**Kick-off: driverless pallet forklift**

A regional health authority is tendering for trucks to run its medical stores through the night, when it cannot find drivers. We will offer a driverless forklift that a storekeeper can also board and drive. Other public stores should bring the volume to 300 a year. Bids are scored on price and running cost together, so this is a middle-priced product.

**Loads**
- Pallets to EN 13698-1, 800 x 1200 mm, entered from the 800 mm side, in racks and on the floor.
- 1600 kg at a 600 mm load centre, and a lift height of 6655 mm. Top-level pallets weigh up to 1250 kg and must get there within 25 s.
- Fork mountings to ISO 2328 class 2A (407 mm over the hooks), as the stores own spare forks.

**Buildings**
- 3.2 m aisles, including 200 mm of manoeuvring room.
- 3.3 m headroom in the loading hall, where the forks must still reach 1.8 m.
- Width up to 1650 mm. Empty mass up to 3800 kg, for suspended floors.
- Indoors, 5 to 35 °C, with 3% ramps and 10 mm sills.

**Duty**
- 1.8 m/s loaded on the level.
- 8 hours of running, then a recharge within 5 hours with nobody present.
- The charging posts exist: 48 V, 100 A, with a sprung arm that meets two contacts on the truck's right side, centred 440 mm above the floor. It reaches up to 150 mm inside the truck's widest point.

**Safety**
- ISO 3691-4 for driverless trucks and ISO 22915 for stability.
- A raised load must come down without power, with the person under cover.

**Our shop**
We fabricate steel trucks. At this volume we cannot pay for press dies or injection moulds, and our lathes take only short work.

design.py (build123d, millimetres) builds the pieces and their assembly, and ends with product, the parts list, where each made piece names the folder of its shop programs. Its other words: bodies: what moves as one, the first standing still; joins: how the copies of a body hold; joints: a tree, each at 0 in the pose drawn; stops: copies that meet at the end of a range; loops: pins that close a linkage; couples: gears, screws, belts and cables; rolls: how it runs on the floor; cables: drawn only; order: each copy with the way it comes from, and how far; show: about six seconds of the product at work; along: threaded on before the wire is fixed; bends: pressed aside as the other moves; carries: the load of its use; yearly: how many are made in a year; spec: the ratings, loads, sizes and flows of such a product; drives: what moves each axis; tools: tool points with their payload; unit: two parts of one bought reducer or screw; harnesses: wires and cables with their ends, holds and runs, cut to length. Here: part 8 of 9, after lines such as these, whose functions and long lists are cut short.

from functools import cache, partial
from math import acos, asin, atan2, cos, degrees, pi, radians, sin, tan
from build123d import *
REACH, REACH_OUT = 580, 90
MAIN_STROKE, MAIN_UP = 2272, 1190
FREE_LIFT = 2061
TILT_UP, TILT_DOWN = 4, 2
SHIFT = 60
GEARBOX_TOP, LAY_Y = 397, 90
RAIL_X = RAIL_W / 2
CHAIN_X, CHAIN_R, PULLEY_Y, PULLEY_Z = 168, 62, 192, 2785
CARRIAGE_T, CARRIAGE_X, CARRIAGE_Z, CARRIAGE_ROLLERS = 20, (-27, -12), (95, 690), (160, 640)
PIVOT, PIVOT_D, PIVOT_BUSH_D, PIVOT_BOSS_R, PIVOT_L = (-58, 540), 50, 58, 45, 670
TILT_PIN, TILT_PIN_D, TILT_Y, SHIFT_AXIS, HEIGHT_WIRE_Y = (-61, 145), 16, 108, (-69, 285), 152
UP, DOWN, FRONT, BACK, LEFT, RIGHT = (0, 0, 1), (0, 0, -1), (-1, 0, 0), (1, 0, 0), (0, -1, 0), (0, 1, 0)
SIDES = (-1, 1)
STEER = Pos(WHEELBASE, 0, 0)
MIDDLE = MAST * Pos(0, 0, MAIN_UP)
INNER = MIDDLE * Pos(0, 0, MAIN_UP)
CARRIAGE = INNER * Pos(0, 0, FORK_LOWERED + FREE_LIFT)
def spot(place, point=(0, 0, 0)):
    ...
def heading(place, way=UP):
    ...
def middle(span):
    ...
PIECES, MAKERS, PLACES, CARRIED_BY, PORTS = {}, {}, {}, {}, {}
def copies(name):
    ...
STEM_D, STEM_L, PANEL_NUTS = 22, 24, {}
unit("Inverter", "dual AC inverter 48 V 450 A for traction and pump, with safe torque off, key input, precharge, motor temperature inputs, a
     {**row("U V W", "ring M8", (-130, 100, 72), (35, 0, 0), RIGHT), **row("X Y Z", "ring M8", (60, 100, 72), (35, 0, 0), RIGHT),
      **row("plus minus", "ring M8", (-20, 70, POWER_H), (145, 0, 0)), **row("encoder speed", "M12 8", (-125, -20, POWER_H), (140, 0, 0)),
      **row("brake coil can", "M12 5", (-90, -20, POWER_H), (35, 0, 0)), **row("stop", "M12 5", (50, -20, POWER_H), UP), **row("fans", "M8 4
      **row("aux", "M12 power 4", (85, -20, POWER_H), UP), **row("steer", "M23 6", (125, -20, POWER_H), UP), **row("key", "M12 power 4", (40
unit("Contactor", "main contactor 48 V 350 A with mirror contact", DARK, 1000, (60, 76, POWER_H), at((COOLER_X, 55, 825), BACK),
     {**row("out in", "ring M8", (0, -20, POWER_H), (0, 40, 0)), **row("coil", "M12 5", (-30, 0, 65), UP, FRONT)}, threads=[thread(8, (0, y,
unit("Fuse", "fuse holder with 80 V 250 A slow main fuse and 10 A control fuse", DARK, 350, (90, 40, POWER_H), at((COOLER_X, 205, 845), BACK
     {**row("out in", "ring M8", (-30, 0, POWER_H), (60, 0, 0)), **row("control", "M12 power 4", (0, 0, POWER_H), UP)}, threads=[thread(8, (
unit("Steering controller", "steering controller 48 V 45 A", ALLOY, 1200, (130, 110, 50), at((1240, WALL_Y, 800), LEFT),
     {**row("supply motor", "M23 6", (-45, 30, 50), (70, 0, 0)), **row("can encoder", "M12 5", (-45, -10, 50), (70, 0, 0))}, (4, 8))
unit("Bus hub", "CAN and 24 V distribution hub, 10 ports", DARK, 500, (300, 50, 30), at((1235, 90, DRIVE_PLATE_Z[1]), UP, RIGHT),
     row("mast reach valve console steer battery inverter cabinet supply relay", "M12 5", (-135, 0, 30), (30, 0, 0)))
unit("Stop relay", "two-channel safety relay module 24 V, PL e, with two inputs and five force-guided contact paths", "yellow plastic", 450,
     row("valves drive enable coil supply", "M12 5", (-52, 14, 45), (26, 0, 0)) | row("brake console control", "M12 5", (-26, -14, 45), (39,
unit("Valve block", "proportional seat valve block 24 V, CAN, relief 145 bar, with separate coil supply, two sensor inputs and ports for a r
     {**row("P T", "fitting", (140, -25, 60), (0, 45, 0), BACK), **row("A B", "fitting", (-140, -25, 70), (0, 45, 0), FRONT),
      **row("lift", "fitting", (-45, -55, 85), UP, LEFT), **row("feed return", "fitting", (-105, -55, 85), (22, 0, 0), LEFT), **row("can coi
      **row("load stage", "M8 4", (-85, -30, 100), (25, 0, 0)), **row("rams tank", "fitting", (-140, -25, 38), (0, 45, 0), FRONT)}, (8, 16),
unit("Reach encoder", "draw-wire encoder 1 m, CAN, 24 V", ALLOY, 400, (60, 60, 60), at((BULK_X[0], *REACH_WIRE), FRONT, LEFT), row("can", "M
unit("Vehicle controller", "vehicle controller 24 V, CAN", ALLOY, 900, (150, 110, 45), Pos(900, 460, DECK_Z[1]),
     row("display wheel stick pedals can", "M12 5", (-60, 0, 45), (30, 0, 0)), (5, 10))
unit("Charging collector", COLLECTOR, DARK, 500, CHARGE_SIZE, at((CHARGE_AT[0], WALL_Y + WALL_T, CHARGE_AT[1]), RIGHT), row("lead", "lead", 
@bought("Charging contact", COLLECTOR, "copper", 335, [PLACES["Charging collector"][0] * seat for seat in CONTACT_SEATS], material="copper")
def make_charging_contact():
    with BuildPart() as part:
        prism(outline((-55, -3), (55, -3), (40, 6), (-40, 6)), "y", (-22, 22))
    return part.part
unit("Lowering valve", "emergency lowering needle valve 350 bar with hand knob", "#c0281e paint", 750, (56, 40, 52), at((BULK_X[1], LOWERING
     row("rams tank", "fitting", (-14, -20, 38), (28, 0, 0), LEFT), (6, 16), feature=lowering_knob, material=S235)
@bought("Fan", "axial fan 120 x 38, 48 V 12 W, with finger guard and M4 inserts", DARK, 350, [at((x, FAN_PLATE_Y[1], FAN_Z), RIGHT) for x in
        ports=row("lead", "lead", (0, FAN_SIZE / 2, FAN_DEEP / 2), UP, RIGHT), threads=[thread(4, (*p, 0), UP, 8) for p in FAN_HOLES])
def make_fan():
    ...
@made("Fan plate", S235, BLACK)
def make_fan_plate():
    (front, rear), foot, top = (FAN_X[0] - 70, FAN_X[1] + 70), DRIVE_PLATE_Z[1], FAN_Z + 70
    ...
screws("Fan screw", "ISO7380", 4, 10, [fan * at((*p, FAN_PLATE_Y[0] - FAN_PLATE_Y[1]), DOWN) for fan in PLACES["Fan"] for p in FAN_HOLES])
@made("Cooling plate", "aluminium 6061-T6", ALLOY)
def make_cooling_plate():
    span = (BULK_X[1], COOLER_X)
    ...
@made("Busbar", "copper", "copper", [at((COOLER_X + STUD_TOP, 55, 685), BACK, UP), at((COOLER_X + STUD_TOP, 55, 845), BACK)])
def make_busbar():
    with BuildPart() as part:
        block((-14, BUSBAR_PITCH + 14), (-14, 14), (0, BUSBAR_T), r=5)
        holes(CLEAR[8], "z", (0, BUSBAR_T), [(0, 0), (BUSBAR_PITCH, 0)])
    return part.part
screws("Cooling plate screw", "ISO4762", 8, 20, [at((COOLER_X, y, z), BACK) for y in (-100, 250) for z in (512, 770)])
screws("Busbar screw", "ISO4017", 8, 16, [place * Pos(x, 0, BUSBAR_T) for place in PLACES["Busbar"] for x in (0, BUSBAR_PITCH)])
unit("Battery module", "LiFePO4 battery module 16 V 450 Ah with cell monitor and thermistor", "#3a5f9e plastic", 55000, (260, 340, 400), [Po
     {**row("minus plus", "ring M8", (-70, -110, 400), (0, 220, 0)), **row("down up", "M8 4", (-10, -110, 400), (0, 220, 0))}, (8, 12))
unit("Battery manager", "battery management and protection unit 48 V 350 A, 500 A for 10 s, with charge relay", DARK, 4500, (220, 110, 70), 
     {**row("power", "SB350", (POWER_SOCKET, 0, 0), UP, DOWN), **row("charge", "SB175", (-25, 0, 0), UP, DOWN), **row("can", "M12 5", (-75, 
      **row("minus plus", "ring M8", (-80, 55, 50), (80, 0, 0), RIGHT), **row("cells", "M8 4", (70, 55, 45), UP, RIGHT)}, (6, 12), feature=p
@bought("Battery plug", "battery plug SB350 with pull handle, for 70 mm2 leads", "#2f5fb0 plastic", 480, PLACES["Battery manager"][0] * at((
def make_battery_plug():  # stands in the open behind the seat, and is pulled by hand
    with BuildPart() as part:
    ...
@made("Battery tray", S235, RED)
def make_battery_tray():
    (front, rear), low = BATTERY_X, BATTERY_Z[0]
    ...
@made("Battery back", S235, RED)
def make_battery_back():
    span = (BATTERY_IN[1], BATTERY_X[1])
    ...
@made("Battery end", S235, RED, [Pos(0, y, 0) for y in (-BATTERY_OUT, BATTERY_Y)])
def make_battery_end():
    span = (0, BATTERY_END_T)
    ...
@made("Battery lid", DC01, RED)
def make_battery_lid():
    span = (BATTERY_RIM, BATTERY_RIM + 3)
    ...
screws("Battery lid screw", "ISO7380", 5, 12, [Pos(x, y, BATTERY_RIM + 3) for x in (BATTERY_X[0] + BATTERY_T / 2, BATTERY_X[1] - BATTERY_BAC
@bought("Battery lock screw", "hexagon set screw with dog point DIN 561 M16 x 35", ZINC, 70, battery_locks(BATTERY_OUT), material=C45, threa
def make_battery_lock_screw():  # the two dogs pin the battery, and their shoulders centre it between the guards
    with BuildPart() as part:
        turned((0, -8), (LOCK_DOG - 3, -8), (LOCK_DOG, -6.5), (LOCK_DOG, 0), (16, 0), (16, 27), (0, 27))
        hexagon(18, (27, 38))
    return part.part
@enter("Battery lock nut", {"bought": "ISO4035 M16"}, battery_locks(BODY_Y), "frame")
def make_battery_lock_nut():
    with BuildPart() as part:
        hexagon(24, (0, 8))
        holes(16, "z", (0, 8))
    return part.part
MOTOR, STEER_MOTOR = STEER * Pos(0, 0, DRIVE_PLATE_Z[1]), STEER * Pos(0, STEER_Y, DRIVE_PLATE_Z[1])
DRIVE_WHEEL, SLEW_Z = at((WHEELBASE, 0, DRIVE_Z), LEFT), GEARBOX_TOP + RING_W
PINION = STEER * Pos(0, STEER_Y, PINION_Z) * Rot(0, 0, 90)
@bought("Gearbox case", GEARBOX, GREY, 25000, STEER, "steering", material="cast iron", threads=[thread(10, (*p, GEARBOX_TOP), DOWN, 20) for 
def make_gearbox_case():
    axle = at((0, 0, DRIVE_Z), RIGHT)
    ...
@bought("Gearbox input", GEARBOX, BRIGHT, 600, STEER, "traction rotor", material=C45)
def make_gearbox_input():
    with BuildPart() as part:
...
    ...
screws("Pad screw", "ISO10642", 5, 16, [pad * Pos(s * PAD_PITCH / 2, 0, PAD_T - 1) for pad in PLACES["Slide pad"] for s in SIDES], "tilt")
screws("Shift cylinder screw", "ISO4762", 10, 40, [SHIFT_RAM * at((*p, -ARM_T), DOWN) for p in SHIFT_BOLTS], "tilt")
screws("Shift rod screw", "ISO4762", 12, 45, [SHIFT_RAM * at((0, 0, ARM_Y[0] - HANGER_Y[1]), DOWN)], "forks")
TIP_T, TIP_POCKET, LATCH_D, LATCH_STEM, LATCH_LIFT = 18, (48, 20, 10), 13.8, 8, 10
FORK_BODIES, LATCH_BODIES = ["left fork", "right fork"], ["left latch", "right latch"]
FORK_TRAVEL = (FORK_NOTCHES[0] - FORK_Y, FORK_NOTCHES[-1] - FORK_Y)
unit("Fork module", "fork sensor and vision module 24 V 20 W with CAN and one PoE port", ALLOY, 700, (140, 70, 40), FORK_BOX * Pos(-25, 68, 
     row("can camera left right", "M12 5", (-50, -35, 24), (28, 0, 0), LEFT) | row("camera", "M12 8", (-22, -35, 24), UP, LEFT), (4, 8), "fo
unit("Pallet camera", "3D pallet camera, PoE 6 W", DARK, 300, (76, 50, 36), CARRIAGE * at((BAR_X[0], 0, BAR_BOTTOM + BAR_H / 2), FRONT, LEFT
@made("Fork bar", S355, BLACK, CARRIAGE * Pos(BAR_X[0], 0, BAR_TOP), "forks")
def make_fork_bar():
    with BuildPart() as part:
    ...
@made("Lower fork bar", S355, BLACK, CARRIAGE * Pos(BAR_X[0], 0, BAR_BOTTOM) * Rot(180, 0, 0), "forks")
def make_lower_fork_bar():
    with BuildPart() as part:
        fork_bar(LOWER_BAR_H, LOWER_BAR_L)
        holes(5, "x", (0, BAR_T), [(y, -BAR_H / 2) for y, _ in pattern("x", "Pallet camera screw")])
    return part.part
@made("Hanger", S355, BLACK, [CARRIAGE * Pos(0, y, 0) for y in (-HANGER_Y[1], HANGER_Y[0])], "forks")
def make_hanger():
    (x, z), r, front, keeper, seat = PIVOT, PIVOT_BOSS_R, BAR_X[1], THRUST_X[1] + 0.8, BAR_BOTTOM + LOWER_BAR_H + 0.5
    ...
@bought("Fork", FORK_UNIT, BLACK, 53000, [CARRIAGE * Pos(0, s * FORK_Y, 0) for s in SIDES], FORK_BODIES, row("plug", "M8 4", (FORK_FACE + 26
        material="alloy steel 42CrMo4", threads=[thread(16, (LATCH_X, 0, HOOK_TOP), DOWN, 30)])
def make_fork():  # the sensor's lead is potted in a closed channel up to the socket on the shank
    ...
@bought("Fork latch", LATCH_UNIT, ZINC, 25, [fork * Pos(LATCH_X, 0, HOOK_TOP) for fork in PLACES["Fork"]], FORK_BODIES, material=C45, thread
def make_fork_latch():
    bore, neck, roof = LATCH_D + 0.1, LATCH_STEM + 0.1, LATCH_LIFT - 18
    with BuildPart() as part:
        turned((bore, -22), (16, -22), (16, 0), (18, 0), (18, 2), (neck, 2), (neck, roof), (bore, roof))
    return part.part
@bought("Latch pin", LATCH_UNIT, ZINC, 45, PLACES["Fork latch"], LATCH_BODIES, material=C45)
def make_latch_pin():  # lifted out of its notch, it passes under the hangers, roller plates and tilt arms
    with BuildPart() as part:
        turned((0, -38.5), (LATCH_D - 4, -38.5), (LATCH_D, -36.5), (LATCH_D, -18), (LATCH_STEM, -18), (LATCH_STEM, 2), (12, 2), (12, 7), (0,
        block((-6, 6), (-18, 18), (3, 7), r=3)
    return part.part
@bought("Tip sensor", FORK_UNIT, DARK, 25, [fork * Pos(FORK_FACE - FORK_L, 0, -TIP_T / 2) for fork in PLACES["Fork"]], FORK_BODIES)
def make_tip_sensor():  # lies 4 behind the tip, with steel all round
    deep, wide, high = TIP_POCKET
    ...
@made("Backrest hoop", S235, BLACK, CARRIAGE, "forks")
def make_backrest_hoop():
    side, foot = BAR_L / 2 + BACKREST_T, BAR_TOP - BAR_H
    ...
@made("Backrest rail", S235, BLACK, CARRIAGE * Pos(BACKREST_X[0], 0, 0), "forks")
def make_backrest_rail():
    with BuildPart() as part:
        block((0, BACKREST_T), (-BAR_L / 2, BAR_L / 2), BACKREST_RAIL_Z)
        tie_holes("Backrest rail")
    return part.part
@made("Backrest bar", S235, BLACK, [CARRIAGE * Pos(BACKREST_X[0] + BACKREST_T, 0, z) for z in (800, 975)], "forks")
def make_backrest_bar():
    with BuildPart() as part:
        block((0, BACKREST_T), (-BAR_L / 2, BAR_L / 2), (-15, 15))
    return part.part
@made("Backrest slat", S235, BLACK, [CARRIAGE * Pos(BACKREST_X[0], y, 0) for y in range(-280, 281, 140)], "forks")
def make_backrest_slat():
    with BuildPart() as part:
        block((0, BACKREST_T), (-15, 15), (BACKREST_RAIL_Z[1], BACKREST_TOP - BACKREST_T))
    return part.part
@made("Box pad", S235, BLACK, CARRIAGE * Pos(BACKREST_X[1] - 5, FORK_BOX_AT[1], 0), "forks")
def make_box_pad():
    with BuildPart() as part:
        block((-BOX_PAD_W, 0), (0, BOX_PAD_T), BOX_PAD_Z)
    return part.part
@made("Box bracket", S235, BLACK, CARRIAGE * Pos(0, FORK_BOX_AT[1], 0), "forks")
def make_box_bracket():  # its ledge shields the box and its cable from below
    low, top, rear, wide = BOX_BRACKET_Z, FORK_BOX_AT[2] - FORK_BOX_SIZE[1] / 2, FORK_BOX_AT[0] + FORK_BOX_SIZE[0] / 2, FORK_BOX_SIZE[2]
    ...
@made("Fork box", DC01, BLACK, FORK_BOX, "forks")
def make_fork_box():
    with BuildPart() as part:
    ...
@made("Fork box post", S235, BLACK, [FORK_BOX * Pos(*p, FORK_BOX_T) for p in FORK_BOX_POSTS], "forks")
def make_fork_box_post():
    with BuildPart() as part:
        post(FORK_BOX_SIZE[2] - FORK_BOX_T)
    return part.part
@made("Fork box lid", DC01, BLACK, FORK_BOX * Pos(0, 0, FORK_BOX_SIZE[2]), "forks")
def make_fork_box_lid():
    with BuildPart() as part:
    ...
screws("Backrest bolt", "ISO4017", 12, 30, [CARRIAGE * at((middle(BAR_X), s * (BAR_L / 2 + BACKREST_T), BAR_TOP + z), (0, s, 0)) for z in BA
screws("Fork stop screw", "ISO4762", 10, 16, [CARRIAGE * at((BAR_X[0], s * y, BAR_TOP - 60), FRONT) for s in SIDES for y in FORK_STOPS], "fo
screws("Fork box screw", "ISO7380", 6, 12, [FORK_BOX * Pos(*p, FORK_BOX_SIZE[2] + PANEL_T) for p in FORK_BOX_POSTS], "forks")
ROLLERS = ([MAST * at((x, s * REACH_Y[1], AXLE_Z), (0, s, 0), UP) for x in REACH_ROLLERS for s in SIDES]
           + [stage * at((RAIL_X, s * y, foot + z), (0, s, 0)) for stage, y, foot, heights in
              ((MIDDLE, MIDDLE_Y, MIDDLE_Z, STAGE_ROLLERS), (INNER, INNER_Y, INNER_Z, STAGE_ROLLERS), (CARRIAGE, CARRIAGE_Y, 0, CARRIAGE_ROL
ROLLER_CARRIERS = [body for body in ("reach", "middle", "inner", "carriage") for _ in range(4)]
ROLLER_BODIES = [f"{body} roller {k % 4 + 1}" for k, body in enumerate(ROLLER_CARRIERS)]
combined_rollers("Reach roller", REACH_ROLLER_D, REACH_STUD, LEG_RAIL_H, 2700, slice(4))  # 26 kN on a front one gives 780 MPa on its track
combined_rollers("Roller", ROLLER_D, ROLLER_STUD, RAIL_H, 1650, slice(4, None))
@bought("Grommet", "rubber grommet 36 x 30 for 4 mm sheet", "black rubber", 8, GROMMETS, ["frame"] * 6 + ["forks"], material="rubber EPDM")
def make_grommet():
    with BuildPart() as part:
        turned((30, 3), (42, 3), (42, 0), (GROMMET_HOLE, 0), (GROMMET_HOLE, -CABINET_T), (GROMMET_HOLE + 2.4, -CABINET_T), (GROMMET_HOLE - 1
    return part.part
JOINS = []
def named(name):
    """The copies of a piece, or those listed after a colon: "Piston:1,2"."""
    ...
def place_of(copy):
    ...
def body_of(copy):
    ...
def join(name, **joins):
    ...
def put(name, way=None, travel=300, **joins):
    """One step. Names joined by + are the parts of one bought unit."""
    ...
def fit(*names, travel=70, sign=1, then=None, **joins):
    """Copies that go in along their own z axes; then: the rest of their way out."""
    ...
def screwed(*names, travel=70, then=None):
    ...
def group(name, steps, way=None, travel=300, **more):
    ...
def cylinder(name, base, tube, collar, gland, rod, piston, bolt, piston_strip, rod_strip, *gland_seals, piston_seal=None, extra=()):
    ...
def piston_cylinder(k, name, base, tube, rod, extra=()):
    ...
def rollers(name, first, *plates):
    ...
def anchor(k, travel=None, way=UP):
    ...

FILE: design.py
OUT_OF_BAY, OUT_OF_FOOTWELL = [[0, 0, 950], [0, -300, 0], [800, 0, 0]], [[0, 20, 0], [0, 0, 100], [700, 0, 0]]
FRAME_STEPS = (
    put("Floor plate") + put("Bulkhead", FRONT, weld="Floor plate") + put("Hose bracket:4", FRONT, weld="Bulkhead") + put("Reach lug", UP, weld="Floor plate") + put("Pump leg", UP, weld="Floor plate")
    + put("Pump bracket", UP, weld="Pump leg") + put("Tank stop", UP, weld="Floor plate")
    + put("Drive cheek", BACK, 700, weld="Floor plate+Bulkhead") + put("Drive plate", BACK, 700, weld="Drive cheek+Bulkhead") + put("Floor bearer", UP, weld="Drive plate") + put("Fan plate", UP, weld="Drive plate")
    + put("Left wall", LEFT, weld="Bulkhead+Floor plate") + put("Right wall", RIGHT, weld="Bulkhead+Floor plate") + put("Ledge:1", BACK, weld="Bulkhead") + put("Ledge:2", LEFT, weld="Right wall")
    + put("Slim pillar", UP, 1200, weld="Floor plate") + put("Thick pillar", BACK, weld="Floor plate+Right wall") + put("Pillar web", LEFT, weld="Thick pillar")
    + put("Leg rail", FRONT, weld="Bulkhead") + put("Hose bracket:5,6,7,8,9,10", UP, weld="Leg rail") + put("Hose tray", FRONT, weld="Bulkhead") + put("Leg side:1", LEFT) + put("Leg side:2", RIGHT)
    + put("Skirt", BACK, weld="Floor plate+Leg side") + put("Scanner hood", UP, weld="Skirt") + put("Rear scanner hood", BACK, weld="Skirt")
    + put("Cover lug:1,2,3,4", UP, weld="Leg side:1") + put("Cover lug:6,7,8,9", UP, weld="Leg side:2") + put("Cover lug:5,10", UP, weld="Skirt")
    + put("Leg cap", UP, weld="Leg rail+Leg side+Bulkhead") + put("Fender cheek", UP, weld="Leg rail") + put("Fender", UP, weld="Leg side+Fender cheek") + put("Leg nose", FRONT, weld="Leg side+Fender cheek")
    + put("Battery stop", UP, weld="Leg cap") + put("Battery guard", FRONT, 450, weld="Leg cap:1+Bulkhead") + put("Right battery guard", FRONT, 450, weld="Leg cap:2+Bulkhead")
    + put("Column shroud", UP, 500, weld="Left wall") + put("Shroud cheek", UP, 500, weld="Left wall+Column shroud")
    + put("Deck", UP, weld="Bulkhead+Left wall+Slim pillar+Column shroud") + put("Hood post", UP, weld="Deck") + put("Cowl post", UP, weld="Deck") + put("Side cover lug", UP, weld="Deck")
    + put("Roof side", FRONT, weld="Slim pillar") + put("Right roof side", FRONT, weld="Thick pillar") + put("Roof bar", UP, weld="Roof side+Right roof side") + put("Roof front", UP, weld="Roof side+Right roof side")
    + put("Roof beam", UP, weld="Slim pillar") + put("Roof plate", UP, weld="Roof beam+Thick pillar+Slim pillar+Roof bar:4") + put("Roof box post", UP, weld="Roof plate")
    + put("Lidar post", UP, weld="Roof plate") + put("Lidar plate", UP, weld="Lidar post"))
join("Leg side", weld="Floor plate+Bulkhead")

DRIVE_STEPS = (
    group("drive unit", put("Gearbox case+Gearbox input+Gearbox layshaft+Gearbox output") + put("Ring gear", UP)
          # The register is pressed in on the bench, with the inner ring on an anvil, so that the balls carry none of the force.
          + group("slewing ring", put("Slewing ring inner+Slewing ring outer") + fit("Drive register", press="Slewing ring inner"), UP) + fit("Ring gear screw")
          + group("drive wheel", put("Drive hub") + put("Drive tyre band+Drive tyre", RIGHT, press="Drive hub"), LEFT) + fit("Wheel bolt", travel=110), DOWN, 500)
    + fit("Slewing screw") + put("Traction motor+Traction rotor", UP, 150)
    + group("steering drive", put("Steering motor+Steering shaft") + put("Steering pinion", DOWN) + put("Pinion washer", DOWN) + fit("Pinion screw"), UP, 450)
    + fit("Motor screw:1,2,3,4", travel=45, then=OUT_OF_BAY) + fit("Motor screw:5,6", travel=45, then=[[0, 20, 0], *OUT_OF_BAY])
    + put("Brake body+Brake disc", UP, 100) + fit("Brake screw"))
for k in (1, 2):
    out, back = tuple(heading(AXLES[k - 1])), tuple(heading(AXLES[k - 1], DOWN))
    DRIVE_STEPS += group(f"load wheel {k}", put(f"Load hub:{k}") + put(f"Load tyre band:{k}+Load tyre:{k}", back, press=f"Load hub:{k}")
                         + put(f"Wheel bearing outer:{k}+Wheel bearing inner:{k}", back, press=f"Load hub:{k}") + put(f"Bearing spacer:{k}", out)
                         + put(f"Wheel bearing outer:{k + 2}+Wheel bearing inner:{k + 2}", out, press=f"Load hub:{k}")
                         + put(f"Wheel brake:{k}+Brake armature:{k}", back) + fit(f"Armature screw:{k},{k + 2},{k + 4}") + put(f"Load axle:{k}", back) + put(f"Axle spacer:{k}", out), DOWN)
DRIVE_STEPS += fit("Axle washer", "Axle bolt", travel=170) + fit("Wheel brake screw") + fit("Foot shim:1,2", "Foot shim:3,4") + screwed("Foot")

SUPPLY_STEPS = (
    group("right ballast", put("Right ballast") + fit("Ballast pin:1,2", press="Right ballast"), [[0, 0, 75], [-220, 0, 0], [0, -60, 0], [0, 0, 1250]]) + fit("Right ballast bolt")
    + fit("Rubber mount") + group("pump set", put("Pump motor") + put("Gear pump", DOWN) + fit("Pump screw", travel=40), [[0, 0, 135], [-125, 0, 0], [0, 0, 800]]) + fit("Mount screw", travel=40, then=OUT_OF_BAY)
    + group("tank", put("Oil tank") + fit("Tank boss", weld="Oil tank") + fit("Tank grommet", "Drain plug") + fit("Breather", press="Tank grommet"), [[0, 0, 26], [25, 0, 0], [0, 0, 1250]])
    + fit("Oil filter", travel=160, then=[[0, -65, 0], [150, 0, 0], [0, 0, 142], [400, 0, 0]]) + fit("Tank spigot", travel=150, then=[[330, 0, 0], [0, 0, -400]])
    + put("Tank strap", [[25, 0, 0], [0, 0, 1250]]) + fit("Strap screw", travel=30, then=OUT_OF_BAY) + put("Cooling plate", BACK) + fit("Cooling plate screw")
    + screwed("Valve block", "Inverter", "Contactor", "Fuse", "Busbar", "Bus hub", "Stop relay", "Reach encoder") + screwed("Steering controller", then=OUT_OF_BAY)
    + put("Charging collector+Charging contact", RIGHT) + fit("Charging collector screw") + put("Fan", UP) + fit("Fan screw")
    + put("Filter head", [[30, 0, 0], [0, -20, 0], [400, 0, 0]]) + fit("Filter head screw", travel=200) + fit("Pressure filter", travel=20, then=[[70, -20, 0], [0, 0, 100], [400, 0, 0]]))

REACH_STEPS = (
    fit("Reach buffer:3,4", travel=1300) + group("reach cylinder", piston_cylinder(3, "reach", "Reach ram base", "Reach ram tube", "Reach rod", fit("Weld elbow", weld="Reach ram tube")), FRONT, 600)
    + fit("Reach pin:1", sign=-1, travel=110, then=[[0, 0, 400], [400, 0, 0]]) + fit("Spring pin:1", travel=400, press="Reach pin:1+Reach ram base") + fit("Port elbow:4")
    + group("reach carriage", put("Reach beam") + put("Rod lug", BACK, weld="Reach beam") + put("Reach side", UP, weld="Reach beam") + put("Support plate", UP, 800, weld="Reach beam+Reach side")
            + rollers("Reach roller", 1, "Reach side:1", "Reach side:2") + screwed("Lift manifold") + fit("Load sensor", travel=20, then=[[300, 0, 0]]), FRONT, 1200)
    + fit("Reach pin:2", sign=-1, travel=95, then=[[70, 0, 0], [0, 0, -300]]) + fit("Spring pin:2", travel=300, press="Reach pin:2+Reach rod"))
for k in (1, 2):
    REACH_STEPS += group(f"track stop {k}", put(f"Track stop:{k}") + fit(f"Reach buffer:{k}"), FRONT)
REACH_STEPS += fit("Track stop screw")

OUTER_STEPS = (
    put("Mast base") + put("Outer rail", UP, weld="Mast base") + put("Mast lug", UP, weld="Mast base+Outer rail") + fit("Trunnion", weld="Outer rail")
    + put("Outer tie", BACK, weld="Outer rail:1+Outer rail:2") + put("Tie post", BACK, weld="Outer tie:2+Outer tie:3") + put("Top tie", BACK, weld="Outer rail") + put("Pane bracket", BACK, weld="Outer rail")
    + put("Hose bracket:1,2,3", FRONT, weld="Outer tie") + put("Clamp pad:1", FRONT, weld="Top tie") + put("Encoder shelf", UP, weld="Top tie")
    + fit("Buffer:1,2", "Hose clamp:1,2,3,4", "Hose clamp screw:1,2,3,4") + screwed("Stage encoder") + put("Ram stay", BACK))
for k in (1, 2):
    OUTER_STEPS += group(f"main ram {k}", piston_cylinder(k, f"main {k}", f"Ram base:{k}", f"Ram tube:{k}", f"Ram rod:{k}"), UP, 3900)
    OUTER_STEPS += group(f"mast block {k}", put(f"Mast block:{k}") + fit(f"Mast bush:{k}", press=f"Mast block:{k}"), (0, SIDES[k - 1], 0))
OUTER_STEPS += fit("Ram foot screw:1,2", "Ram stay screw", "Ram breather", "Bleed valve:1,2")


def pulley(k, way, spacers):
    return group(f"pulley {k}", put(f"Chain pulley:{k}") + put(f"Pulley bearing outer:{k}+Pulley bearing inner:{k}", tuple(heading(PULLEYS[k - 1])), press=f"Chain pulley:{k}") + spacers, way, 200)


INNER_STEPS = (
    put("Inner foot") + put("Stage rail:3,4", UP, weld="Inner foot") + put("Inner tie", BACK, weld="Stage rail:3+Stage rail:4") + put("Clamp stool", UP, weld="Inner tie:3")
    + put("Ram clamp", UP, weld="Clamp stool") + put("Hose bracket:11,12", BACK, weld="Inner tie:2,3") + put("Clamp pad:2", BACK, weld="Inner tie:2")
    + rollers("Roller", 5, "Stage rail:3", "Stage rail:4")
    + group("free-lift ram", cylinder("free", "Free ram base", "Free ram tube", "Free ram collar", "Free ram gland", "Plunger", "Plunger guide", "Piston bolt:4", "Guide strip", "Plunger strip",
                                      "Plunger wiper", "Plunger seal", "Free gland seal"), UP, 3800)
    + fit("Ram foot screw:3", "Port elbow:3", "Bleed valve:3", "Hose clamp:5", "Hose clamp screw:5")
    + anchor(3, 100) + anchor(4, 100) + fit("Anchor nut:3,4", travel=55) + put("Anchor pin:3,4", BACK))

MIDDLE_STEPS = (
    put("Head plate") + put("Stage rail:1,2", DOWN, weld="Head plate") + put("Head gusset", BACK, weld="Stage rail:1,2+Head plate") + put("Head back", BACK, weld="Head gusset+Head plate")
    + put("Head boss:1,2", BACK, weld="Head back") + put("Head ear", BACK, weld="Head back+Head plate") + put("Head boss:3", [[0, -45, 0], [200, 0, 0]], weld="Head ear")
    + rollers("Roller", 1, "Stage rail:1", "Stage rail:2")
    + pulley(1, DOWN, put("Head spacer:1", BACK)) + pulley(2, DOWN, put("Head spacer:2", BACK)) + group("hose sheave", put("Hose sheave") + put("Head spacer:3", LEFT), BACK)
    + put("Head pin:3", LEFT, 450) + put("Pulley circlip:3", RIGHT) + put("Head pin:1,2", BACK) + fit("Pulley circlip:1,2", travel=200)
    + group("inner stage", INNER_STEPS, DOWN, 4600) + put("Middle foot", DOWN) + fit("Middle foot screw", "Buffer:3,4"))
join("Inner tie:1", weld="Inner foot")

MAST_STEPS = (
    group("outer mast", OUTER_STEPS, UP, 1000) + fit("Block bolt", travel=120) + fit("Restraint bolt", "Port elbow:1,2")
    + group("stages", MIDDLE_STEPS, UP, 4000) + fit("Rod bolt")
    + group("lift carriage", put("Carriage plate") + put("Chain lug", BACK, weld="Carriage plate") + put("Roller plate", BACK, weld="Carriage plate")
            + rollers("Roller", 9, "Roller plate:1", "Roller plate:2") + fit("Pivot bush:1,2", press="Roller plate") + fit("Grease nipple:1,2")
            + put("Tilt cylinder+Tilt rod", BACK) + put("Twin cylinder+Twin rod", BACK) + fit("Tilt cylinder screw") + screwed("Height encoder", travel=150)
            + anchor(6, 100) + fit("Anchor nut:6", travel=60) + fit("Anchor pin:6", travel=30, then=[[0, 0, -100]]), UP, 900) + screwed("Carriage stop")
    + group("yoke", put("Yoke base") + put("Yoke cheek", UP, weld="Yoke base") + put("Sheave cheek", UP, weld="Yoke base") + put("Sheave pin", LEFT, weld="Sheave cheek")
            + pulley(3, UP, put("Yoke spacer:1", RIGHT) + put("Yoke spacer:2", LEFT)) + put("Yoke pin", RIGHT)
            + put("Pulley circlip:4", LEFT) + put("Free sheave", LEFT) + put("Pulley circlip:5", LEFT), [[0, 0, 30], [400, 0, 0]]) + fit("Yoke set screw")
    + anchor(1, 90) + anchor(2, 90) + anchor(5, way=[[0, 0, 75], [40, 0, 0], [0, 0, -40], [300, 0, 0]])
    + [step for k, s in enumerate(SIDES) for step in fit(f"Anchor nut:{k + 1}", travel=45, then=[[0, -100 * s, 0], [200, 0, 0]])] + put("Anchor nut:5", [[0, 0, -48], [100, 0, 0]])
    + [step for k, s in enumerate(SIDES) for step in put(f"Anchor pin:{k + 1}", [[22, 0, 0], [0, -100 * s, 0], [200, 0, 0]])] + put("Anchor pin:5", [[0, -21, 0], [200, 0, 0]]))
join("Anchor pin", press="Chain anchor")

TILT_STEPS = put("Thrust bar") + put("Tilt rib", FRONT, weld="Thrust bar") + put("Tilt arm", UP, weld="Thrust bar") + put("Tilt web", BACK, weld="Tilt arm") + fit("Slide pad", "Pad screw")
FORK_STEPS = (  # the shift cylinder passes between the arms with its rod pushed home
    group("tilt frame", put("Shift cylinder+Shift rod") + group("tilt weldment", TILT_STEPS, [[0, SHIFT, 0], [150, 0, 0]], aside={"Shift rod-1": [0, -SHIFT, 0]})
          + fit("Shift cylinder screw", travel=40), FRONT)
    + fit("Tilt pin", "Tilt pin screw")
    + group("fork frame", put("Fork bar") + put("Hanger", BACK, weld="Fork bar") + put("Lower fork bar", FRONT, weld="Hanger") + fit("Pivot bush:3,4", press="Hanger"), [[0, 0, 18], [-300, 0, 0]])
    + put("Pivot shaft", LEFT, 800) + fit("Shaft set screw", "Shift rod screw") + fit("Grease nipple:3,4")
    + put("Fork:1+Tip sensor:1", LEFT) + put("Fork:2+Tip sensor:2", RIGHT) + put("Fork latch+Latch pin", [[0, 0, 45], [-150, 0, 0]]) + fit("Fork stop screw") + screwed("Pallet camera")
    + group("backrest", put("Backrest hoop") + put("Backrest rail", FRONT, weld="Backrest hoop") + put("Backrest slat", FRONT, weld="Backrest hoop+Backrest rail")
            + put("Box pad", LEFT, weld="Backrest hoop") + put("Box bracket", LEFT, weld="Box pad")
            + put("Backrest bar", BACK, weld="Backrest hoop+Backrest slat:3") + put("Fork box", LEFT, weld="Box bracket") + fit("Fork box post", travel=120, weld="Fork box") + screwed("Fork module", travel=120), UP, 400) + fit("Backrest bolt"))

BATTERY_STEPS = (
    group("battery", put("Battery tray") + put("Battery back", BACK, weld="Battery tray") + put("Battery end", UP, 900, weld="Battery tray+Battery back") + put("Battery bearer", DOWN, weld="Battery tray")
          + put("Battery roller stud:1,3+Battery roller:1,3", LEFT) + put("Battery roller stud:2,4+Battery roller:2,4", RIGHT) + screwed("Battery module", travel=900)
          + screwed("Battery manager") + screwed("Battery lid"), [[2 - BATTERY_TRAVEL, 0, 0], [0, 0, 1200]]) + fit("Battery plug", then=OUT_OF_BAY[1:], snap="Battery manager"))
for k, s in enumerate(SIDES, 1):
    BATTERY_STEPS += group(f"battery lock {k}", put(f"Battery lock screw:{k}") + put(f"Battery lock nut:{k}", (0, -s, 0), 50), (0, s, 0), 70)


def nuts(*names, travel=35, then=None, behind=None):
    stems = [copy for name in PANEL_NUTS for copy in named(name)]
    numbers = [stems.index(copy) + 1 for name in names for copy in named(name)]
    return fit(*names, travel=50, then=then) + fit("Panel nut:" + ",".join(map(str, numbers)), sign=-1, travel=travel, then=behind)


OUTFIT_STEPS = (
    group("cabinet", put("Cabinet shell") + put("Cabinet end", RIGHT, weld="Cabinet shell") + put("Door bar", RIGHT, weld="Cabinet end") + screwed("Computer", "Safety controller", "Converter", travel=300)
          + fit("Board spacer", "Interface board", "Board screw", travel=300) + put("Cabinet grille", LEFT) + put("Antenna plate", LEFT) + fit("Grille screw", "Antenna plate screw") + nuts("Antenna"), [[0, 0, -40], [0, 400, 0]])
    + fit("Cabinet screw") + screwed("Radio") + nuts("Indicator", travel=150) + nuts("Rear indicator", "Blue spot", "Obstacle camera", behind=[[0, 0, -200]])
    + nuts("Stop button:3", behind=[[0, -200, 0]]) + screwed("Stop box")
    + group("bumper", put("Bumper carrier") + put("Bumper", DOWN) + fit("Bumper screw"), DOWN) + fit("Carrier screw")
    + [step for k, hood in enumerate(SCANNER_HOODS) for step in put(f"Scanner:{k + 1}", tuple(heading(hood, BACK)))] + fit("Scanner screw")
    + screwed("Vehicle controller") + put("Steering column+Column spindle", UP) + put("Joystick+Joystick lever", UP) + fit("Console screw", travel=25, then=[[0, 0, 10], [-400, 0, 0]]) + fit("Grommet", travel=30))

COVER_STEPS = (
    put("Lower mast pane", [[20, 0, 0], [0, -1100, 0]]) + put("Upper mast pane", [[20, 0, 0], [0, -1100, 0]]) + fit("Pane washer", "Pane screw", travel=40)
    + group("motor hood", put("Seat box") + put("Motor cover", BACK, weld="Seat box") + fit("Seat nut", weld="Seat box") + nuts("Key switch"), [[0, 0, 90], [0, -200, 0], [800, 0, 0]]) + fit("Seat box screw", then=[[0, -300, 0], [800, 0, 0]])
    + put("Cab floor", [[0, 0, 10], [700, 0, 0]]) + fit("Cab floor screw", travel=40, then=OUT_OF_FOOTWELL) + put("Pedals+Pedal", [[0, 0, 40], *OUT_OF_FOOTWELL])
    + fit("Pedal screw", travel=40, then=OUT_OF_FOOTWELL) + fit("Seat") + fit("Seat screw", travel=300, then=[[800, 0, 0]])
    + group("hood", put("Hood") + nuts("Stop button:2"), UP) + group("cowl", put("Cowl") + nuts("Display"), [[0, 0, 272], [0, 400, 0]]) + nuts("Warning lamp") + fit("Hood washer", "Hood screw", travel=120, then=[[0, -1300, 0]]) + fit("Handwheel", press="Column spindle")
    + group("cabinet door", put("Cabinet door") + nuts("Screen", "Stop button:1", "Push button", "Sounder"), RIGHT) + fit("Door screw")
    + screwed("Lidar") + nuts("Mirror", then=[[0, 0, -200], [600, 0, 0]]) + group("roof box", put("Roof box") + nuts("Radio antenna"), UP) + fit("Roof box screw", "Fork box lid", "Fork box screw")
    + put("Left panel", [[0, 0, 5], [150, -300, 0]]) + put("Right panel", [[0, 30, 0], [150, 300, 0]]) + fit("Panel screw") + put("Side cover", LEFT) + fit("Cover washer:1,2,3", "Side cover screw", "Grab knob")
    + put("Left bumper cover", LEFT) + put("Right bumper cover", RIGHT) + put("Rear bumper cover", BACK, 500)
    + fit("Cover washer:4,5,6,7,8,9,10,11,12,13", "Bumper cover screw", travel=20, then=[[0, 0, 20]]))

ORDER = (FRAME_STEPS + SUPPLY_STEPS + DRIVE_STEPS + BATTERY_STEPS + REACH_STEPS
         + group("ballast", put("Ballast") + put("Upper ballast:1", UP, weld="Ballast") + put("Upper ballast:2", UP, weld="Upper ballast:1"), [[0, 0, 205], [0, 40, 0], [700, 0, 0]]) + fit("Ballast bolt")
         + group("leg ballast", put("Leg ballast") + fit("Ballast pin:3,4", press="Leg ballast"), [[0, -6, 0], [0, 0, -300]]) + fit("Leg ballast bolt, thread lock")
         + fit("Lowering valve", "Lowering valve screw", travel=40, then=[[0, 0, 150], [700, 0, 0]])
         + MAST_STEPS + FORK_STEPS + OUTFIT_STEPS + COVER_STEPS)


# ======== Motion
def hinge(name, on, place, moving=None, **more):
    return {"name": name, "type": "hinge", "on": on, "moves": moving or name, "at": spot(place), "axis": heading(place), **more}


def slide(name, on, moving, place, axis, span, **more):
    return {"name": name, "type": "slide", "on": on, "moves": moving, "at": spot(place), "axis": list(axis), "range": list(span), **more}


def leaf_chain(start, pulley_place, carrier, end):
    a, b, centre = spot(start[0], (0, 0, ANCHOR_EYE)), spot(end[0], (0, 0, ANCHOR_EYE)), pulley_place.position
    across = list(Vector(b[0] - a[0], b[1] - a[1]).normalized())
    return {"d": 17, "finish": "blackened steel", "through": [[start[2], a, UP], [carrier, [*a[:2], centre.Z], UP], [carrier, list(centre + (0, 0, CHAIN_R)), across], [carrier, [*b[:2], centre.Z], DOWN], [end[2], b, DOWN]]}


def draw_wire(start_body, start, end_body, end, way):
    return {"d": 1, "finish": "stainless steel", "through": [[start_body, start, way], [end_body, end, way]]}


BODIES = {"frame": []}

for piece in PIECES:
    for copy in named(piece):
        BODIES.setdefault(body_of(copy), []).append(copy)
TILT_LEVER = PIVOT[1] - TILT_PIN[1]

if __name__ == "__main__":
    assembly = Compound(children=[
        *copies("Inverter"),  # Inverter
        *copies("Inverter screw"),  # Inverter screw
        *copies("Contactor"),  # Contactor
        *copies("Contactor screw"),  # Contactor screw
        *copies("Fuse"),  # Fuse
        *copies("Fuse screw"),  # Fuse screw
        *copies("Steering controller"),  # Steering controller
        *copies("Steering controller screw"),  # Steering controller screw
        *copies("Bus hub"),  # Bus hub
        *copies("Bus hub screw"),  # Bus hub screw
        *copies("Stop relay"),  # Stop relay
        *copies("Stop relay screw"),  # Stop relay screw
        *copies("Valve block"),  # Valve block
        *copies("Valve block screw"),  # Valve block screw
        *copies("Reach encoder"),  # Reach encoder
        *copies("Reach encoder screw"),  # Reach encoder screw
        *copies("Vehicle controller"),  # Vehicle controller
        *copies("Vehicle controller screw"),  # Vehicle controller screw
        *copies("Charging collector"),  # Charging collector
        *copies("Charging collector screw"),  # Charging collector screw
        *copies("Charging contact"),  # Charging contact
        *copies("Lowering valve"),  # Lowering valve
        *copies("Lowering valve screw"),  # Lowering valve screw
        *copies("Fan"),  # Fan
        *copies("Fan plate"),  # Fan plate
        *copies("Fan screw"),  # Fan screw
        *copies("Cooling plate"),  # Cooling plate
        *copies("Busbar"),  # Busbar
        *copies("Cooling plate screw"),  # Cooling plate screw
        *copies("Busbar screw"),  # Busbar screw
        *copies("Battery module"),  # Battery module
        *copies("Battery module screw"),  # Battery module screw
        *copies("Battery manager"),  # Battery manager
        *copies("Battery manager screw"),  # Battery manager screw
        *copies("Battery plug"),  # Battery plug
        *copies("Battery tray"),  # Battery tray
        *copies("Battery back"),  # Battery back
        *copies("Battery end"),  # Battery end
        *copies("Battery lid"),  # Battery lid
        *copies("Battery lid screw"),  # Battery lid screw
        *copies("Battery lock screw"),  # Battery lock screw
        *copies("Battery lock nut"),  # Battery lock nut
        *copies("Gearbox case"),  # Gearbox case
        *copies("Gearbox input"),  # Gearbox input
        *copies("Gearbox layshaft"),  # Gearbox layshaft
        *copies("Gearbox output"),  # Gearbox output
        *copies("Drive hub"),  # Drive hub
        *copies("Drive tyre"),  # Drive tyre
        *copies("Drive tyre band"),  # Drive tyre band
        *copies("Ring gear"),  # Ring gear
        *copies("Slewing ring outer"),  # Slewing ring outer
        *copies("Slewing ring inner"),  # Slewing ring inner
        *copies("Drive register"),  # Drive register
        *copies("Traction motor"),  # Traction motor
        *copies("Traction rotor"),  # Traction rotor
        *copies("Brake body"),  # Brake body
        *copies("Brake disc"),  # Brake disc
        *copies("Steering motor"),  # Steering motor
        *copies("Steering shaft"),  # Steering shaft
        *copies("Steering pinion"),  # Steering pinion
        *copies("Pinion washer"),  # Pinion washer
        *copies("Pinion screw"),  # Pinion screw
        *copies("Wheel bolt"),  # Wheel bolt
        *copies("Ring gear screw"),  # Ring gear screw
        *copies("Slewing screw"),  # Slewing screw
        *copies("Motor screw"),  # Motor screw
        *copies("Brake screw"),  # Brake screw
        *copies("Pump bracket"),  # Pump bracket
        *copies("Pump leg"),  # Pump leg
        *copies("Rubber mount"),  # Rubber mount
        *copies("Pump motor"),  # Pump motor
        *copies("Gear pump"),  # Gear pump
        *copies("Filter head"),  # Filter head
        *copies("Pressure filter"),  # Pressure filter
        *copies("Oil tank"),  # Oil tank
        *copies("Tank grommet"),  # Tank grommet
        *copies("Tank boss"),  # Tank boss
        *copies("Oil filter"),  # Oil filter
        *copies("Tank spigot"),  # Tank spigot
        *copies("Drain plug"),  # Drain plug
        *copies("Breather"),  # Breather
        *copies("Tank strap"),  # Tank strap
        *copies("Tank stop"),  # Tank stop
        *copies("Pump screw"),  # Pump screw
        *copies("Filter head screw"),  # Filter head screw
        *copies("Mount screw"),  # Mount screw
        *copies("Strap screw"),  # Strap screw
        *copies("Load hub"),  # Load hub
        *copies("Load tyre"),  # Load tyre
        *copies("Load tyre band"),  # Load tyre band
        *copies("Load axle"),  # Load axle
        *copies("Axle spacer"),  # Axle spacer
        *copies("Bearing spacer"),  # Bearing spacer
        *copies("Wheel brake"),  # Wheel brake
        *copies("Brake armature"),  # Brake armature
        *copies("Axle washer"),  # Axle washer
        *copies("Wheel brake screw"),  # Wheel brake screw
        *copies("Armature screw"),  # Armature screw
        *copies("Wheel bearing inner"),  # Wheel bearing inner
        *copies("Wheel bearing outer"),  # Wheel bearing outer
        *copies("Axle bolt"),  # Axle bolt
        *copies("Bumper carrier"),  # Bumper carrier
        *copies("Bumper"),  # Bumper
        *copies("Scanner hood"),  # Scanner hood
        *copies("Rear scanner hood"),  # Rear scanner hood
        *copies("Scanner"),  # Scanner
        *copies("Left bumper cover"),  # Left bumper cover
        *copies("Right bumper cover"),  # Right bumper cover
        *copies("Rear bumper cover"),  # Rear bumper cover
        *copies("Cover lug"),  # Cover lug
        *copies("Bumper cover screw"),  # Bumper cover screw
        *copies("Carrier screw"),  # Carrier screw
        *copies("Bumper screw"),  # Bumper screw
        *copies("Scanner screw"),  # Scanner screw
        *copies("Computer"),  # Computer
        *copies("Computer screw"),  # Computer screw
        *copies("Safety controller"),  # Safety controller
        *copies("Safety controller screw"),  # Safety controller screw
        *copies("Converter"),  # Converter
        *copies("Converter screw"),  # Converter screw
        *copies("Interface board"),  # Interface board
        *copies("Board spacer"),  # Board spacer
        *copies("Screen"),  # Screen
        *copies("Stop button"),  # Stop button
        *copies("Stop box"),  # Stop box
        *copies("Stop box screw"),  # Stop box screw
        *copies("Push button"),  # Push button
        *copies("Sounder"),  # Sounder
        *copies("Antenna"),  # Antenna
        *copies("Warning lamp"),  # Warning lamp
        *copies("Cabinet shell"),  # Cabinet shell
        *copies("Antenna plate"),  # Antenna plate
        *copies("Cabinet end"),  # Cabinet end
        *copies("Door bar"),  # Door bar
        *copies("Cabinet door"),  # Cabinet door
        *copies("Cabinet grille"),  # Cabinet grille
        *copies("Antenna plate screw"),  # Antenna plate screw
        *copies("Board screw"),  # Board screw
        *copies("Door screw"),  # Door screw
        *copies("Grille screw"),  # Grille screw
        *copies("Cabinet screw"),  # Cabinet screw
        *copies("Radio"),  # Radio
        *copies("Radio screw"),  # Radio screw
        *copies("Radio antenna"),  # Radio antenna
        *copies("Roof box"),  # Roof box
        *copies("Roof box post"),  # Roof box post
        *copies("Lidar post"),  # Lidar post
        *copies("Lidar plate"),  # Lidar plate
        *copies("Lidar"),  # Lidar
        *copies("Indicator"),  # Indicator
        *copies("Rear indicator"),  # Rear indicator
        *copies("Blue spot"),  # Blue spot
        *copies("Obstacle camera"),  # Obstacle camera
        *copies("Lidar screw"),  # Lidar screw
        *copies("Roof box screw"),  # Roof box screw
        *copies("Hood"),  # Hood
        *copies("Side cover"),  # Side cover
        *copies("Side cover lug"),  # Side cover lug
        *copies("Cowl"),  # Cowl
        *copies("Hood post"),  # Hood post
        *copies("Cowl post"),  # Cowl post
        *copies("Display"),  # Display
        *copies("Steering column"),  # Steering column
        *copies("Column spindle"),  # Column spindle
        *copies("Handwheel"),  # Handwheel
        *copies("Joystick"),  # Joystick
        *copies("Joystick lever"),  # Joystick lever
        *copies("Pedals"),  # Pedals
        *copies("Pedal"),  # Pedal
        *copies("Cab floor"),  # Cab floor
        *copies("Seat box"),  # Seat box
        *copies("Motor cover"),  # Motor cover
        *copies("Seat"),  # Seat
        *copies("Left panel"),  # Left panel
        *copies("Right panel"),  # Right panel
        *copies("Panel screw"),  # Panel screw
        *copies("Hood screw"),  # Hood screw
        *copies("Side cover screw"),  # Side cover screw
        *copies("Console screw"),  # Console screw
        *copies("Pedal screw"),  # Pedal screw
        *copies("Seat screw"),  # Seat screw
        *copies("Key switch"),  # Key switch
        *copies("Mirror"),  # Mirror
        *copies("Hood washer"),  # Hood washer
        *copies("Cover washer"),  # Cover washer
        *copies("Seat nut"),  # Seat nut
        *copies("Panel nut"),  # Panel nut
        *copies("Floor plate"),  # Floor plate
        *copies("Bulkhead"),  # Bulkhead
        *copies("Drive cheek"),  # Drive cheek
        *copies("Drive plate"),  # Drive plate
        *copies("Leg rail"),  # Leg rail
        *copies("Leg side"),  # Leg side
        *copies("Leg cap"),  # Leg cap
        *copies("Fender"),  # Fender
        *copies("Fender cheek"),  # Fender cheek
        *copies("Leg nose"),  # Leg nose
        *copies("Skirt"),  # Skirt
        *copies("Battery bearer"),  # Battery bearer
        *copies("Battery roller stud"),  # Battery roller stud
        *copies("Battery roller"),  # Battery roller
        *copies("Battery stop"),  # Battery stop
        *copies("Battery guard"),  # Battery guard
        *copies("Right battery guard"),  # Right battery guard
        *copies("Left wall"),  # Left wall
        *copies("Right wall"),  # Right wall
        *copies("Slim pillar"),  # Slim pillar
        *copies("Grab knob"),  # Grab knob
        *copies("Thick pillar"),  # Thick pillar
        *copies("Pillar web"),  # Pillar web
        *copies("Deck"),  # Deck
        *copies("Column shroud"),  # Column shroud
        *copies("Shroud cheek"),  # Shroud cheek
        *copies("Ledge"),  # Ledge
        *copies("Floor bearer"),  # Floor bearer
        *copies("Roof side"),  # Roof side
        *copies("Right roof side"),  # Right roof side
        *copies("Roof front"),  # Roof front
        *copies("Roof bar"),  # Roof bar
        *copies("Roof beam"),  # Roof beam
        *copies("Roof plate"),  # Roof plate
        *copies("Reach lug"),  # Reach lug
        *copies("Ballast"),  # Ballast
        *copies("Upper ballast"),  # Upper ballast
        *copies("Right ballast"),  # Right ballast
        *copies("Leg ballast"),  # Leg ballast
        *copies("Ballast pin"),  # Ballast pin
        *copies("Foot"),  # Foot
        *copies("Foot shim"),  # Foot shim
        *copies("Track stop"),  # Track stop
        *copies("Reach buffer"),  # Reach buffer
        *copies("Hose tray"),  # Hose tray
        *copies("Ballast bolt"),  # Ballast bolt
        *copies("Right ballast bolt"),  # Right ballast bolt
        *copies("Leg ballast bolt, thread lock"),  # Leg ballast bolt, thread lock
        *copies("Foot screw"),  # Foot screw
        *copies("Track stop screw"),  # Track stop screw
        *copies("Cab floor screw"),  # Cab floor screw
        *copies("Seat box screw"),  # Seat box screw
        *copies("Ram base"),  # Ram base
        *copies("Free ram base"),  # Free ram base
        *copies("Reach ram base"),  # Reach ram base
        *copies("Ram tube"),  # Ram tube
        *copies("Free ram tube"),  # Free ram tube
        *copies("Reach ram tube"),  # Reach ram tube
        *copies("Ram collar"),  # Ram collar
        *copies("Free ram collar"),  # Free ram collar
        *copies("Ram gland"),  # Ram gland
        *copies("Free ram gland"),  # Free ram gland
        *copies("Piston"),  # Piston
        *copies("Plunger guide"),  # Plunger guide
        *copies("Ram rod"),  # Ram rod
        *copies("Plunger"),  # Plunger
        *copies("Reach rod"),  # Reach rod
        *copies("Piston seal"),  # Piston seal
        *copies("Rod seal"),  # Rod seal
        *copies("Rod wiper"),  # Rod wiper
        *copies("Rod strip"),  # Rod strip
        *copies("Plunger seal"),  # Plunger seal
        *copies("Plunger wiper"),  # Plunger wiper
        *copies("Plunger strip"),  # Plunger strip
        *copies("Piston strip"),  # Piston strip
        *copies("Guide strip"),  # Guide strip
        *copies("Bolt seal"),  # Bolt seal
        *copies("Gland seal"),  # Gland seal
        *copies("Free gland seal"),  # Free gland seal
        *copies("Port elbow"),  # Port elbow
        *copies("Ram breather"),  # Ram breather
        *copies("Bleed valve"),  # Bleed valve
        *copies("Weld elbow"),  # Weld elbow
        *copies("Reach pin"),  # Reach pin
        *copies("Spring pin"),  # Spring pin
        *copies("Piston bolt"),  # Piston bolt
        *copies("Rod bolt"),  # Rod bolt
        *copies("Yoke set screw"),  # Yoke set screw
        *copies("Ram foot screw"),  # Ram foot screw
        *copies("Lift manifold"),  # Lift manifold
        *copies("Lift manifold screw"),  # Lift manifold screw
        *copies("Load sensor"),  # Load sensor
        *copies("Reach side"),  # Reach side
        *copies("Reach beam"),  # Reach beam
        *copies("Support plate"),  # Support plate
        *copies("Rod lug"),  # Rod lug
        *copies("Mast block"),  # Mast block
        *copies("Mast bush"),  # Mast bush
        *copies("Block bolt"),  # Block bolt
        *copies("Restraint bolt"),  # Restraint bolt
        *copies("Outer rail"),  # Outer rail
        *copies("Mast base"),  # Mast base
        *copies("Mast lug"),  # Mast lug
        *copies("Trunnion"),  # Trunnion
        *copies("Outer tie"),  # Outer tie
        *copies("Ram stay"),  # Ram stay
        *copies("Ram stay screw"),  # Ram stay screw
        *copies("Tie post"),  # Tie post
        *copies("Top tie"),  # Top tie
        *copies("Stage encoder"),  # Stage encoder
        *copies("Stage encoder screw"),  # Stage encoder screw
        *copies("Encoder shelf"),  # Encoder shelf
        *copies("Lower mast pane"),  # Lower mast pane
        *copies("Upper mast pane"),  # Upper mast pane
        *copies("Pane bracket"),  # Pane bracket
        *copies("Pane washer"),  # Pane washer
        *copies("Pane screw"),  # Pane screw
        *copies("Hose bracket"),  # Hose bracket
        *copies("Clamp pad"),  # Clamp pad
        *copies("Hose clamp"),  # Hose clamp
        *copies("Hose clamp screw"),  # Hose clamp screw
        *copies("Stage rail"),  # Stage rail
        *copies("Carriage stop"),  # Carriage stop
        *copies("Carriage stop screw"),  # Carriage stop screw
        *copies("Middle foot"),  # Middle foot
        *copies("Middle foot screw"),  # Middle foot screw
        *copies("Head plate"),  # Head plate
        *copies("Head back"),  # Head back
        *copies("Head ear"),  # Head ear
        *copies("Head gusset"),  # Head gusset
        *copies("Head boss"),  # Head boss
        *copies("Head pin"),  # Head pin
        *copies("Head spacer"),  # Head spacer
        *copies("Chain pulley"),  # Chain pulley
        *copies("Hose sheave"),  # Hose sheave
        *copies("Inner foot"),  # Inner foot
        *copies("Inner tie"),  # Inner tie
        *copies("Ram clamp"),  # Ram clamp
        *copies("Clamp stool"),  # Clamp stool
        *copies("Yoke base"),  # Yoke base
        *copies("Yoke cheek"),  # Yoke cheek
        *copies("Sheave cheek"),  # Sheave cheek
        *copies("Sheave pin"),  # Sheave pin
        *copies("Yoke pin"),  # Yoke pin
        *copies("Yoke spacer"),  # Yoke spacer
        *copies("Free sheave"),  # Free sheave
        *copies("Chain anchor"),  # Chain anchor
        *copies("Check nut"),  # Check nut
        *copies("Anchor pin"),  # Anchor pin
        *copies("Anchor nut"),  # Anchor nut
        *copies("Buffer"),  # Buffer
        *copies("Pulley bearing inner"),  # Pulley bearing inner
        *copies("Pulley bearing outer"),  # Pulley bearing outer
        *copies("Pulley circlip"),  # Pulley circlip
        *copies("Height encoder"),  # Height encoder
        *copies("Height encoder screw"),  # Height encoder screw
        *copies("Roller plate"),  # Roller plate
        *copies("Carriage plate"),  # Carriage plate
        *copies("Chain lug"),  # Chain lug
        *copies("Tilt cylinder"),  # Tilt cylinder
        *copies("Twin cylinder"),  # Twin cylinder
        *copies("Tilt rod"),  # Tilt rod
        *copies("Twin rod"),  # Twin rod
        *copies("Tilt pin"),  # Tilt pin
        *copies("Pivot bush"),  # Pivot bush
        *copies("Grease nipple"),  # Grease nipple
        *copies("Tilt cylinder screw"),  # Tilt cylinder screw
        *copies("Tilt pin screw"),  # Tilt pin screw
        *copies("Pivot shaft"),  # Pivot shaft
        *copies("Tilt arm"),  # Tilt arm
        *copies("Thrust bar"),  # Thrust bar
        *copies("Tilt web"),  # Tilt web
        *copies("Tilt rib"),  # Tilt rib
        *copies("Slide pad"),  # Slide pad
        *copies("Shift cylinder"),  # Shift cylinder
        *copies("Shift rod"),  # Shift rod
        *copies("Shaft set screw"),  # Shaft set screw
        *copies("Pad screw"),  # Pad screw
        *copies("Shift cylinder screw"),  # Shift cylinder screw
        *copies("Shift rod screw"),  # Shift rod screw
        *copies("Fork module"),  # Fork module
        *copies("Fork module screw"),  # Fork module screw
        *copies("Pallet camera"),  # Pallet camera
        *copies("Pallet camera screw"),  # Pallet camera screw
        *copies("Fork bar"),  # Fork bar
        *copies("Lower fork bar"),  # Lower fork bar
        *copies("Hanger"),  # Hanger
        *copies("Fork"),  # Fork
        *copies("Fork latch"),  # Fork latch
        *copies("Latch pin"),  # Latch pin
        *copies("Tip sensor"),  # Tip sensor
        *copies("Backrest hoop"),  # Backrest hoop
        *copies("Backrest rail"),  # Backrest rail
        *copies("Backrest bar"),  # Backrest bar
        *copies("Backrest slat"),  # Backrest slat
        *copies("Box pad"),  # Box pad
        *copies("Box bracket"),  # Box bracket
        *copies("Fork box"),  # Fork box
        *copies("Fork box post"),  # Fork box post
        *copies("Fork box lid"),  # Fork box lid
        *copies("Backrest bolt"),  # Backrest bolt
        *copies("Fork stop screw"),  # Fork stop screw
        *copies("Fork box screw"),  # Fork box screw
        *copies("Reach roller stud"),  # Reach roller stud
        *copies("Reach roller ring"),  # Reach roller ring
        *copies("Reach roller cap"),  # Reach roller cap
        *copies("Reach roller cap screw"),  # Reach roller cap screw
        *copies("Roller stud"),  # Roller stud
        *copies("Roller ring"),  # Roller ring
        *copies("Roller cap"),  # Roller cap
        *copies("Roller cap screw"),  # Roller cap screw
        *copies("Grommet"),  # Grommet
    ])

product = {
    "name": "Driverless reach truck, 1.6 t",
    "yearly": 300,
    "pieces": PIECES,
    "bodies": BODIES,
    "joins": JOINS,
    "joints": [
        hinge("steer", "frame", STEER * Pos(0, 0, SLEW_Z), "steering", range=[-90, 90]),
        hinge("pinion", "frame", PINION),
        hinge("drive", "steering", DRIVE_WHEEL, "drive wheel"),
        hinge("layshaft", "steering", STEER * Pos(0, LAY_Y, 340)),
        hinge("traction rotor", "steering", MOTOR),
        *[hinge(name, "frame", place) for name, place in zip(LOAD_WHEELS, WHEELS)],
        hinge("handwheel", "frame", HANDWHEEL, holds_by=["Steering column-1", "Column spindle-1"]),
        hinge("joystick", "frame", PLACES["Joystick lever"][0], type="ball", range=[-STICK_SWING, STICK_SWING], holds_by=["Joystick-1", "Joystick lever-1"]),
        *[hinge(name, "frame", place_of(pedal), range=[0, PEDAL_STROKE], holds_by=["Pedals-1", pedal]) for name, pedal in zip(PEDAL_BODIES, named("Pedal"))],
        slide("reach", "frame", "reach", PISTONS[2], FRONT, (-REACH_OUT, REACH - REACH_OUT)),
        slide("main lift", "reach", "middle", MIDDLE * Pos(RAIL_X, 0, 600), UP, (-MAIN_UP, MAIN_STROKE - MAIN_UP)),
        slide("inner lift", "middle", "inner", INNER * Pos(RAIL_X, 0, 600), UP, (-MAIN_UP, MAIN_STROKE - MAIN_UP)),
        # Each lift is given as its ram's stroke, and its chain adds as much again: the carriage rolls 2061 in the inner rails
        slide("free lift", "inner", "plunger", FREE_PISTON, UP, (-FREE_LIFT / 2, 0)),
        slide("carriage lift", "plunger", "carriage", CARRIAGE * Pos(RAIL_X, 0, middle(CARRIAGE_ROLLERS)), UP, (-FREE_LIFT / 2, 0)),
        hinge("tilt", "carriage", PLACES["Pivot shaft"][0], range=[-TILT_DOWN, TILT_UP]),
        *[slide(rod, "carriage", rod, ram, FRONT, (-TILT_LEVER * tan(radians(TILT_DOWN)), TILT_LEVER * tan(radians(TILT_UP)))) for rod, ram in zip(TILT_RODS, TILT_RAMS)],
        slide("side shift", "tilt", "forks", SHIFT_RAM, RIGHT, (-SHIFT, SHIFT)),
        *[slide(fork, "forks", fork, place, (0, s, 0), FORK_TRAVEL, after={latch: LATCH_LIFT}, holds_by=[pin, "Fork bar-1"])
          for s, fork, latch, pin, place in zip(SIDES, FORK_BODIES, LATCH_BODIES, named("Latch pin"), PLACES["Fork latch"])],
        *[slide(latch, fork, latch, place, UP, (0, LATCH_LIFT)) for fork, latch, place in zip(FORK_BODIES, LATCH_BODIES, PLACES["Fork latch"])],
        *[hinge(name, on, place) for name, on, place in zip(PULLEY_BODIES, ("middle", "middle", "plunger"), PULLEYS)],
        hinge("hose sheave", "middle", HEAD_AXLES[2]),
        hinge("free sheave", "plunger", PLACES["Free sheave"][0]),
        *[hinge(name, on, place) for name, on, place in zip(ROLLER_BODIES, ROLLER_CARRIERS, ROLLERS)],
        *[hinge(name, "frame", place) for name, place in zip(BATTERY_ROLLER_BODIES, BATTERY_ROLLERS)],
    ],
    "bends": [list(meeting) for meeting in zip(named("Reach buffer"), named("Reach roller ring"))],
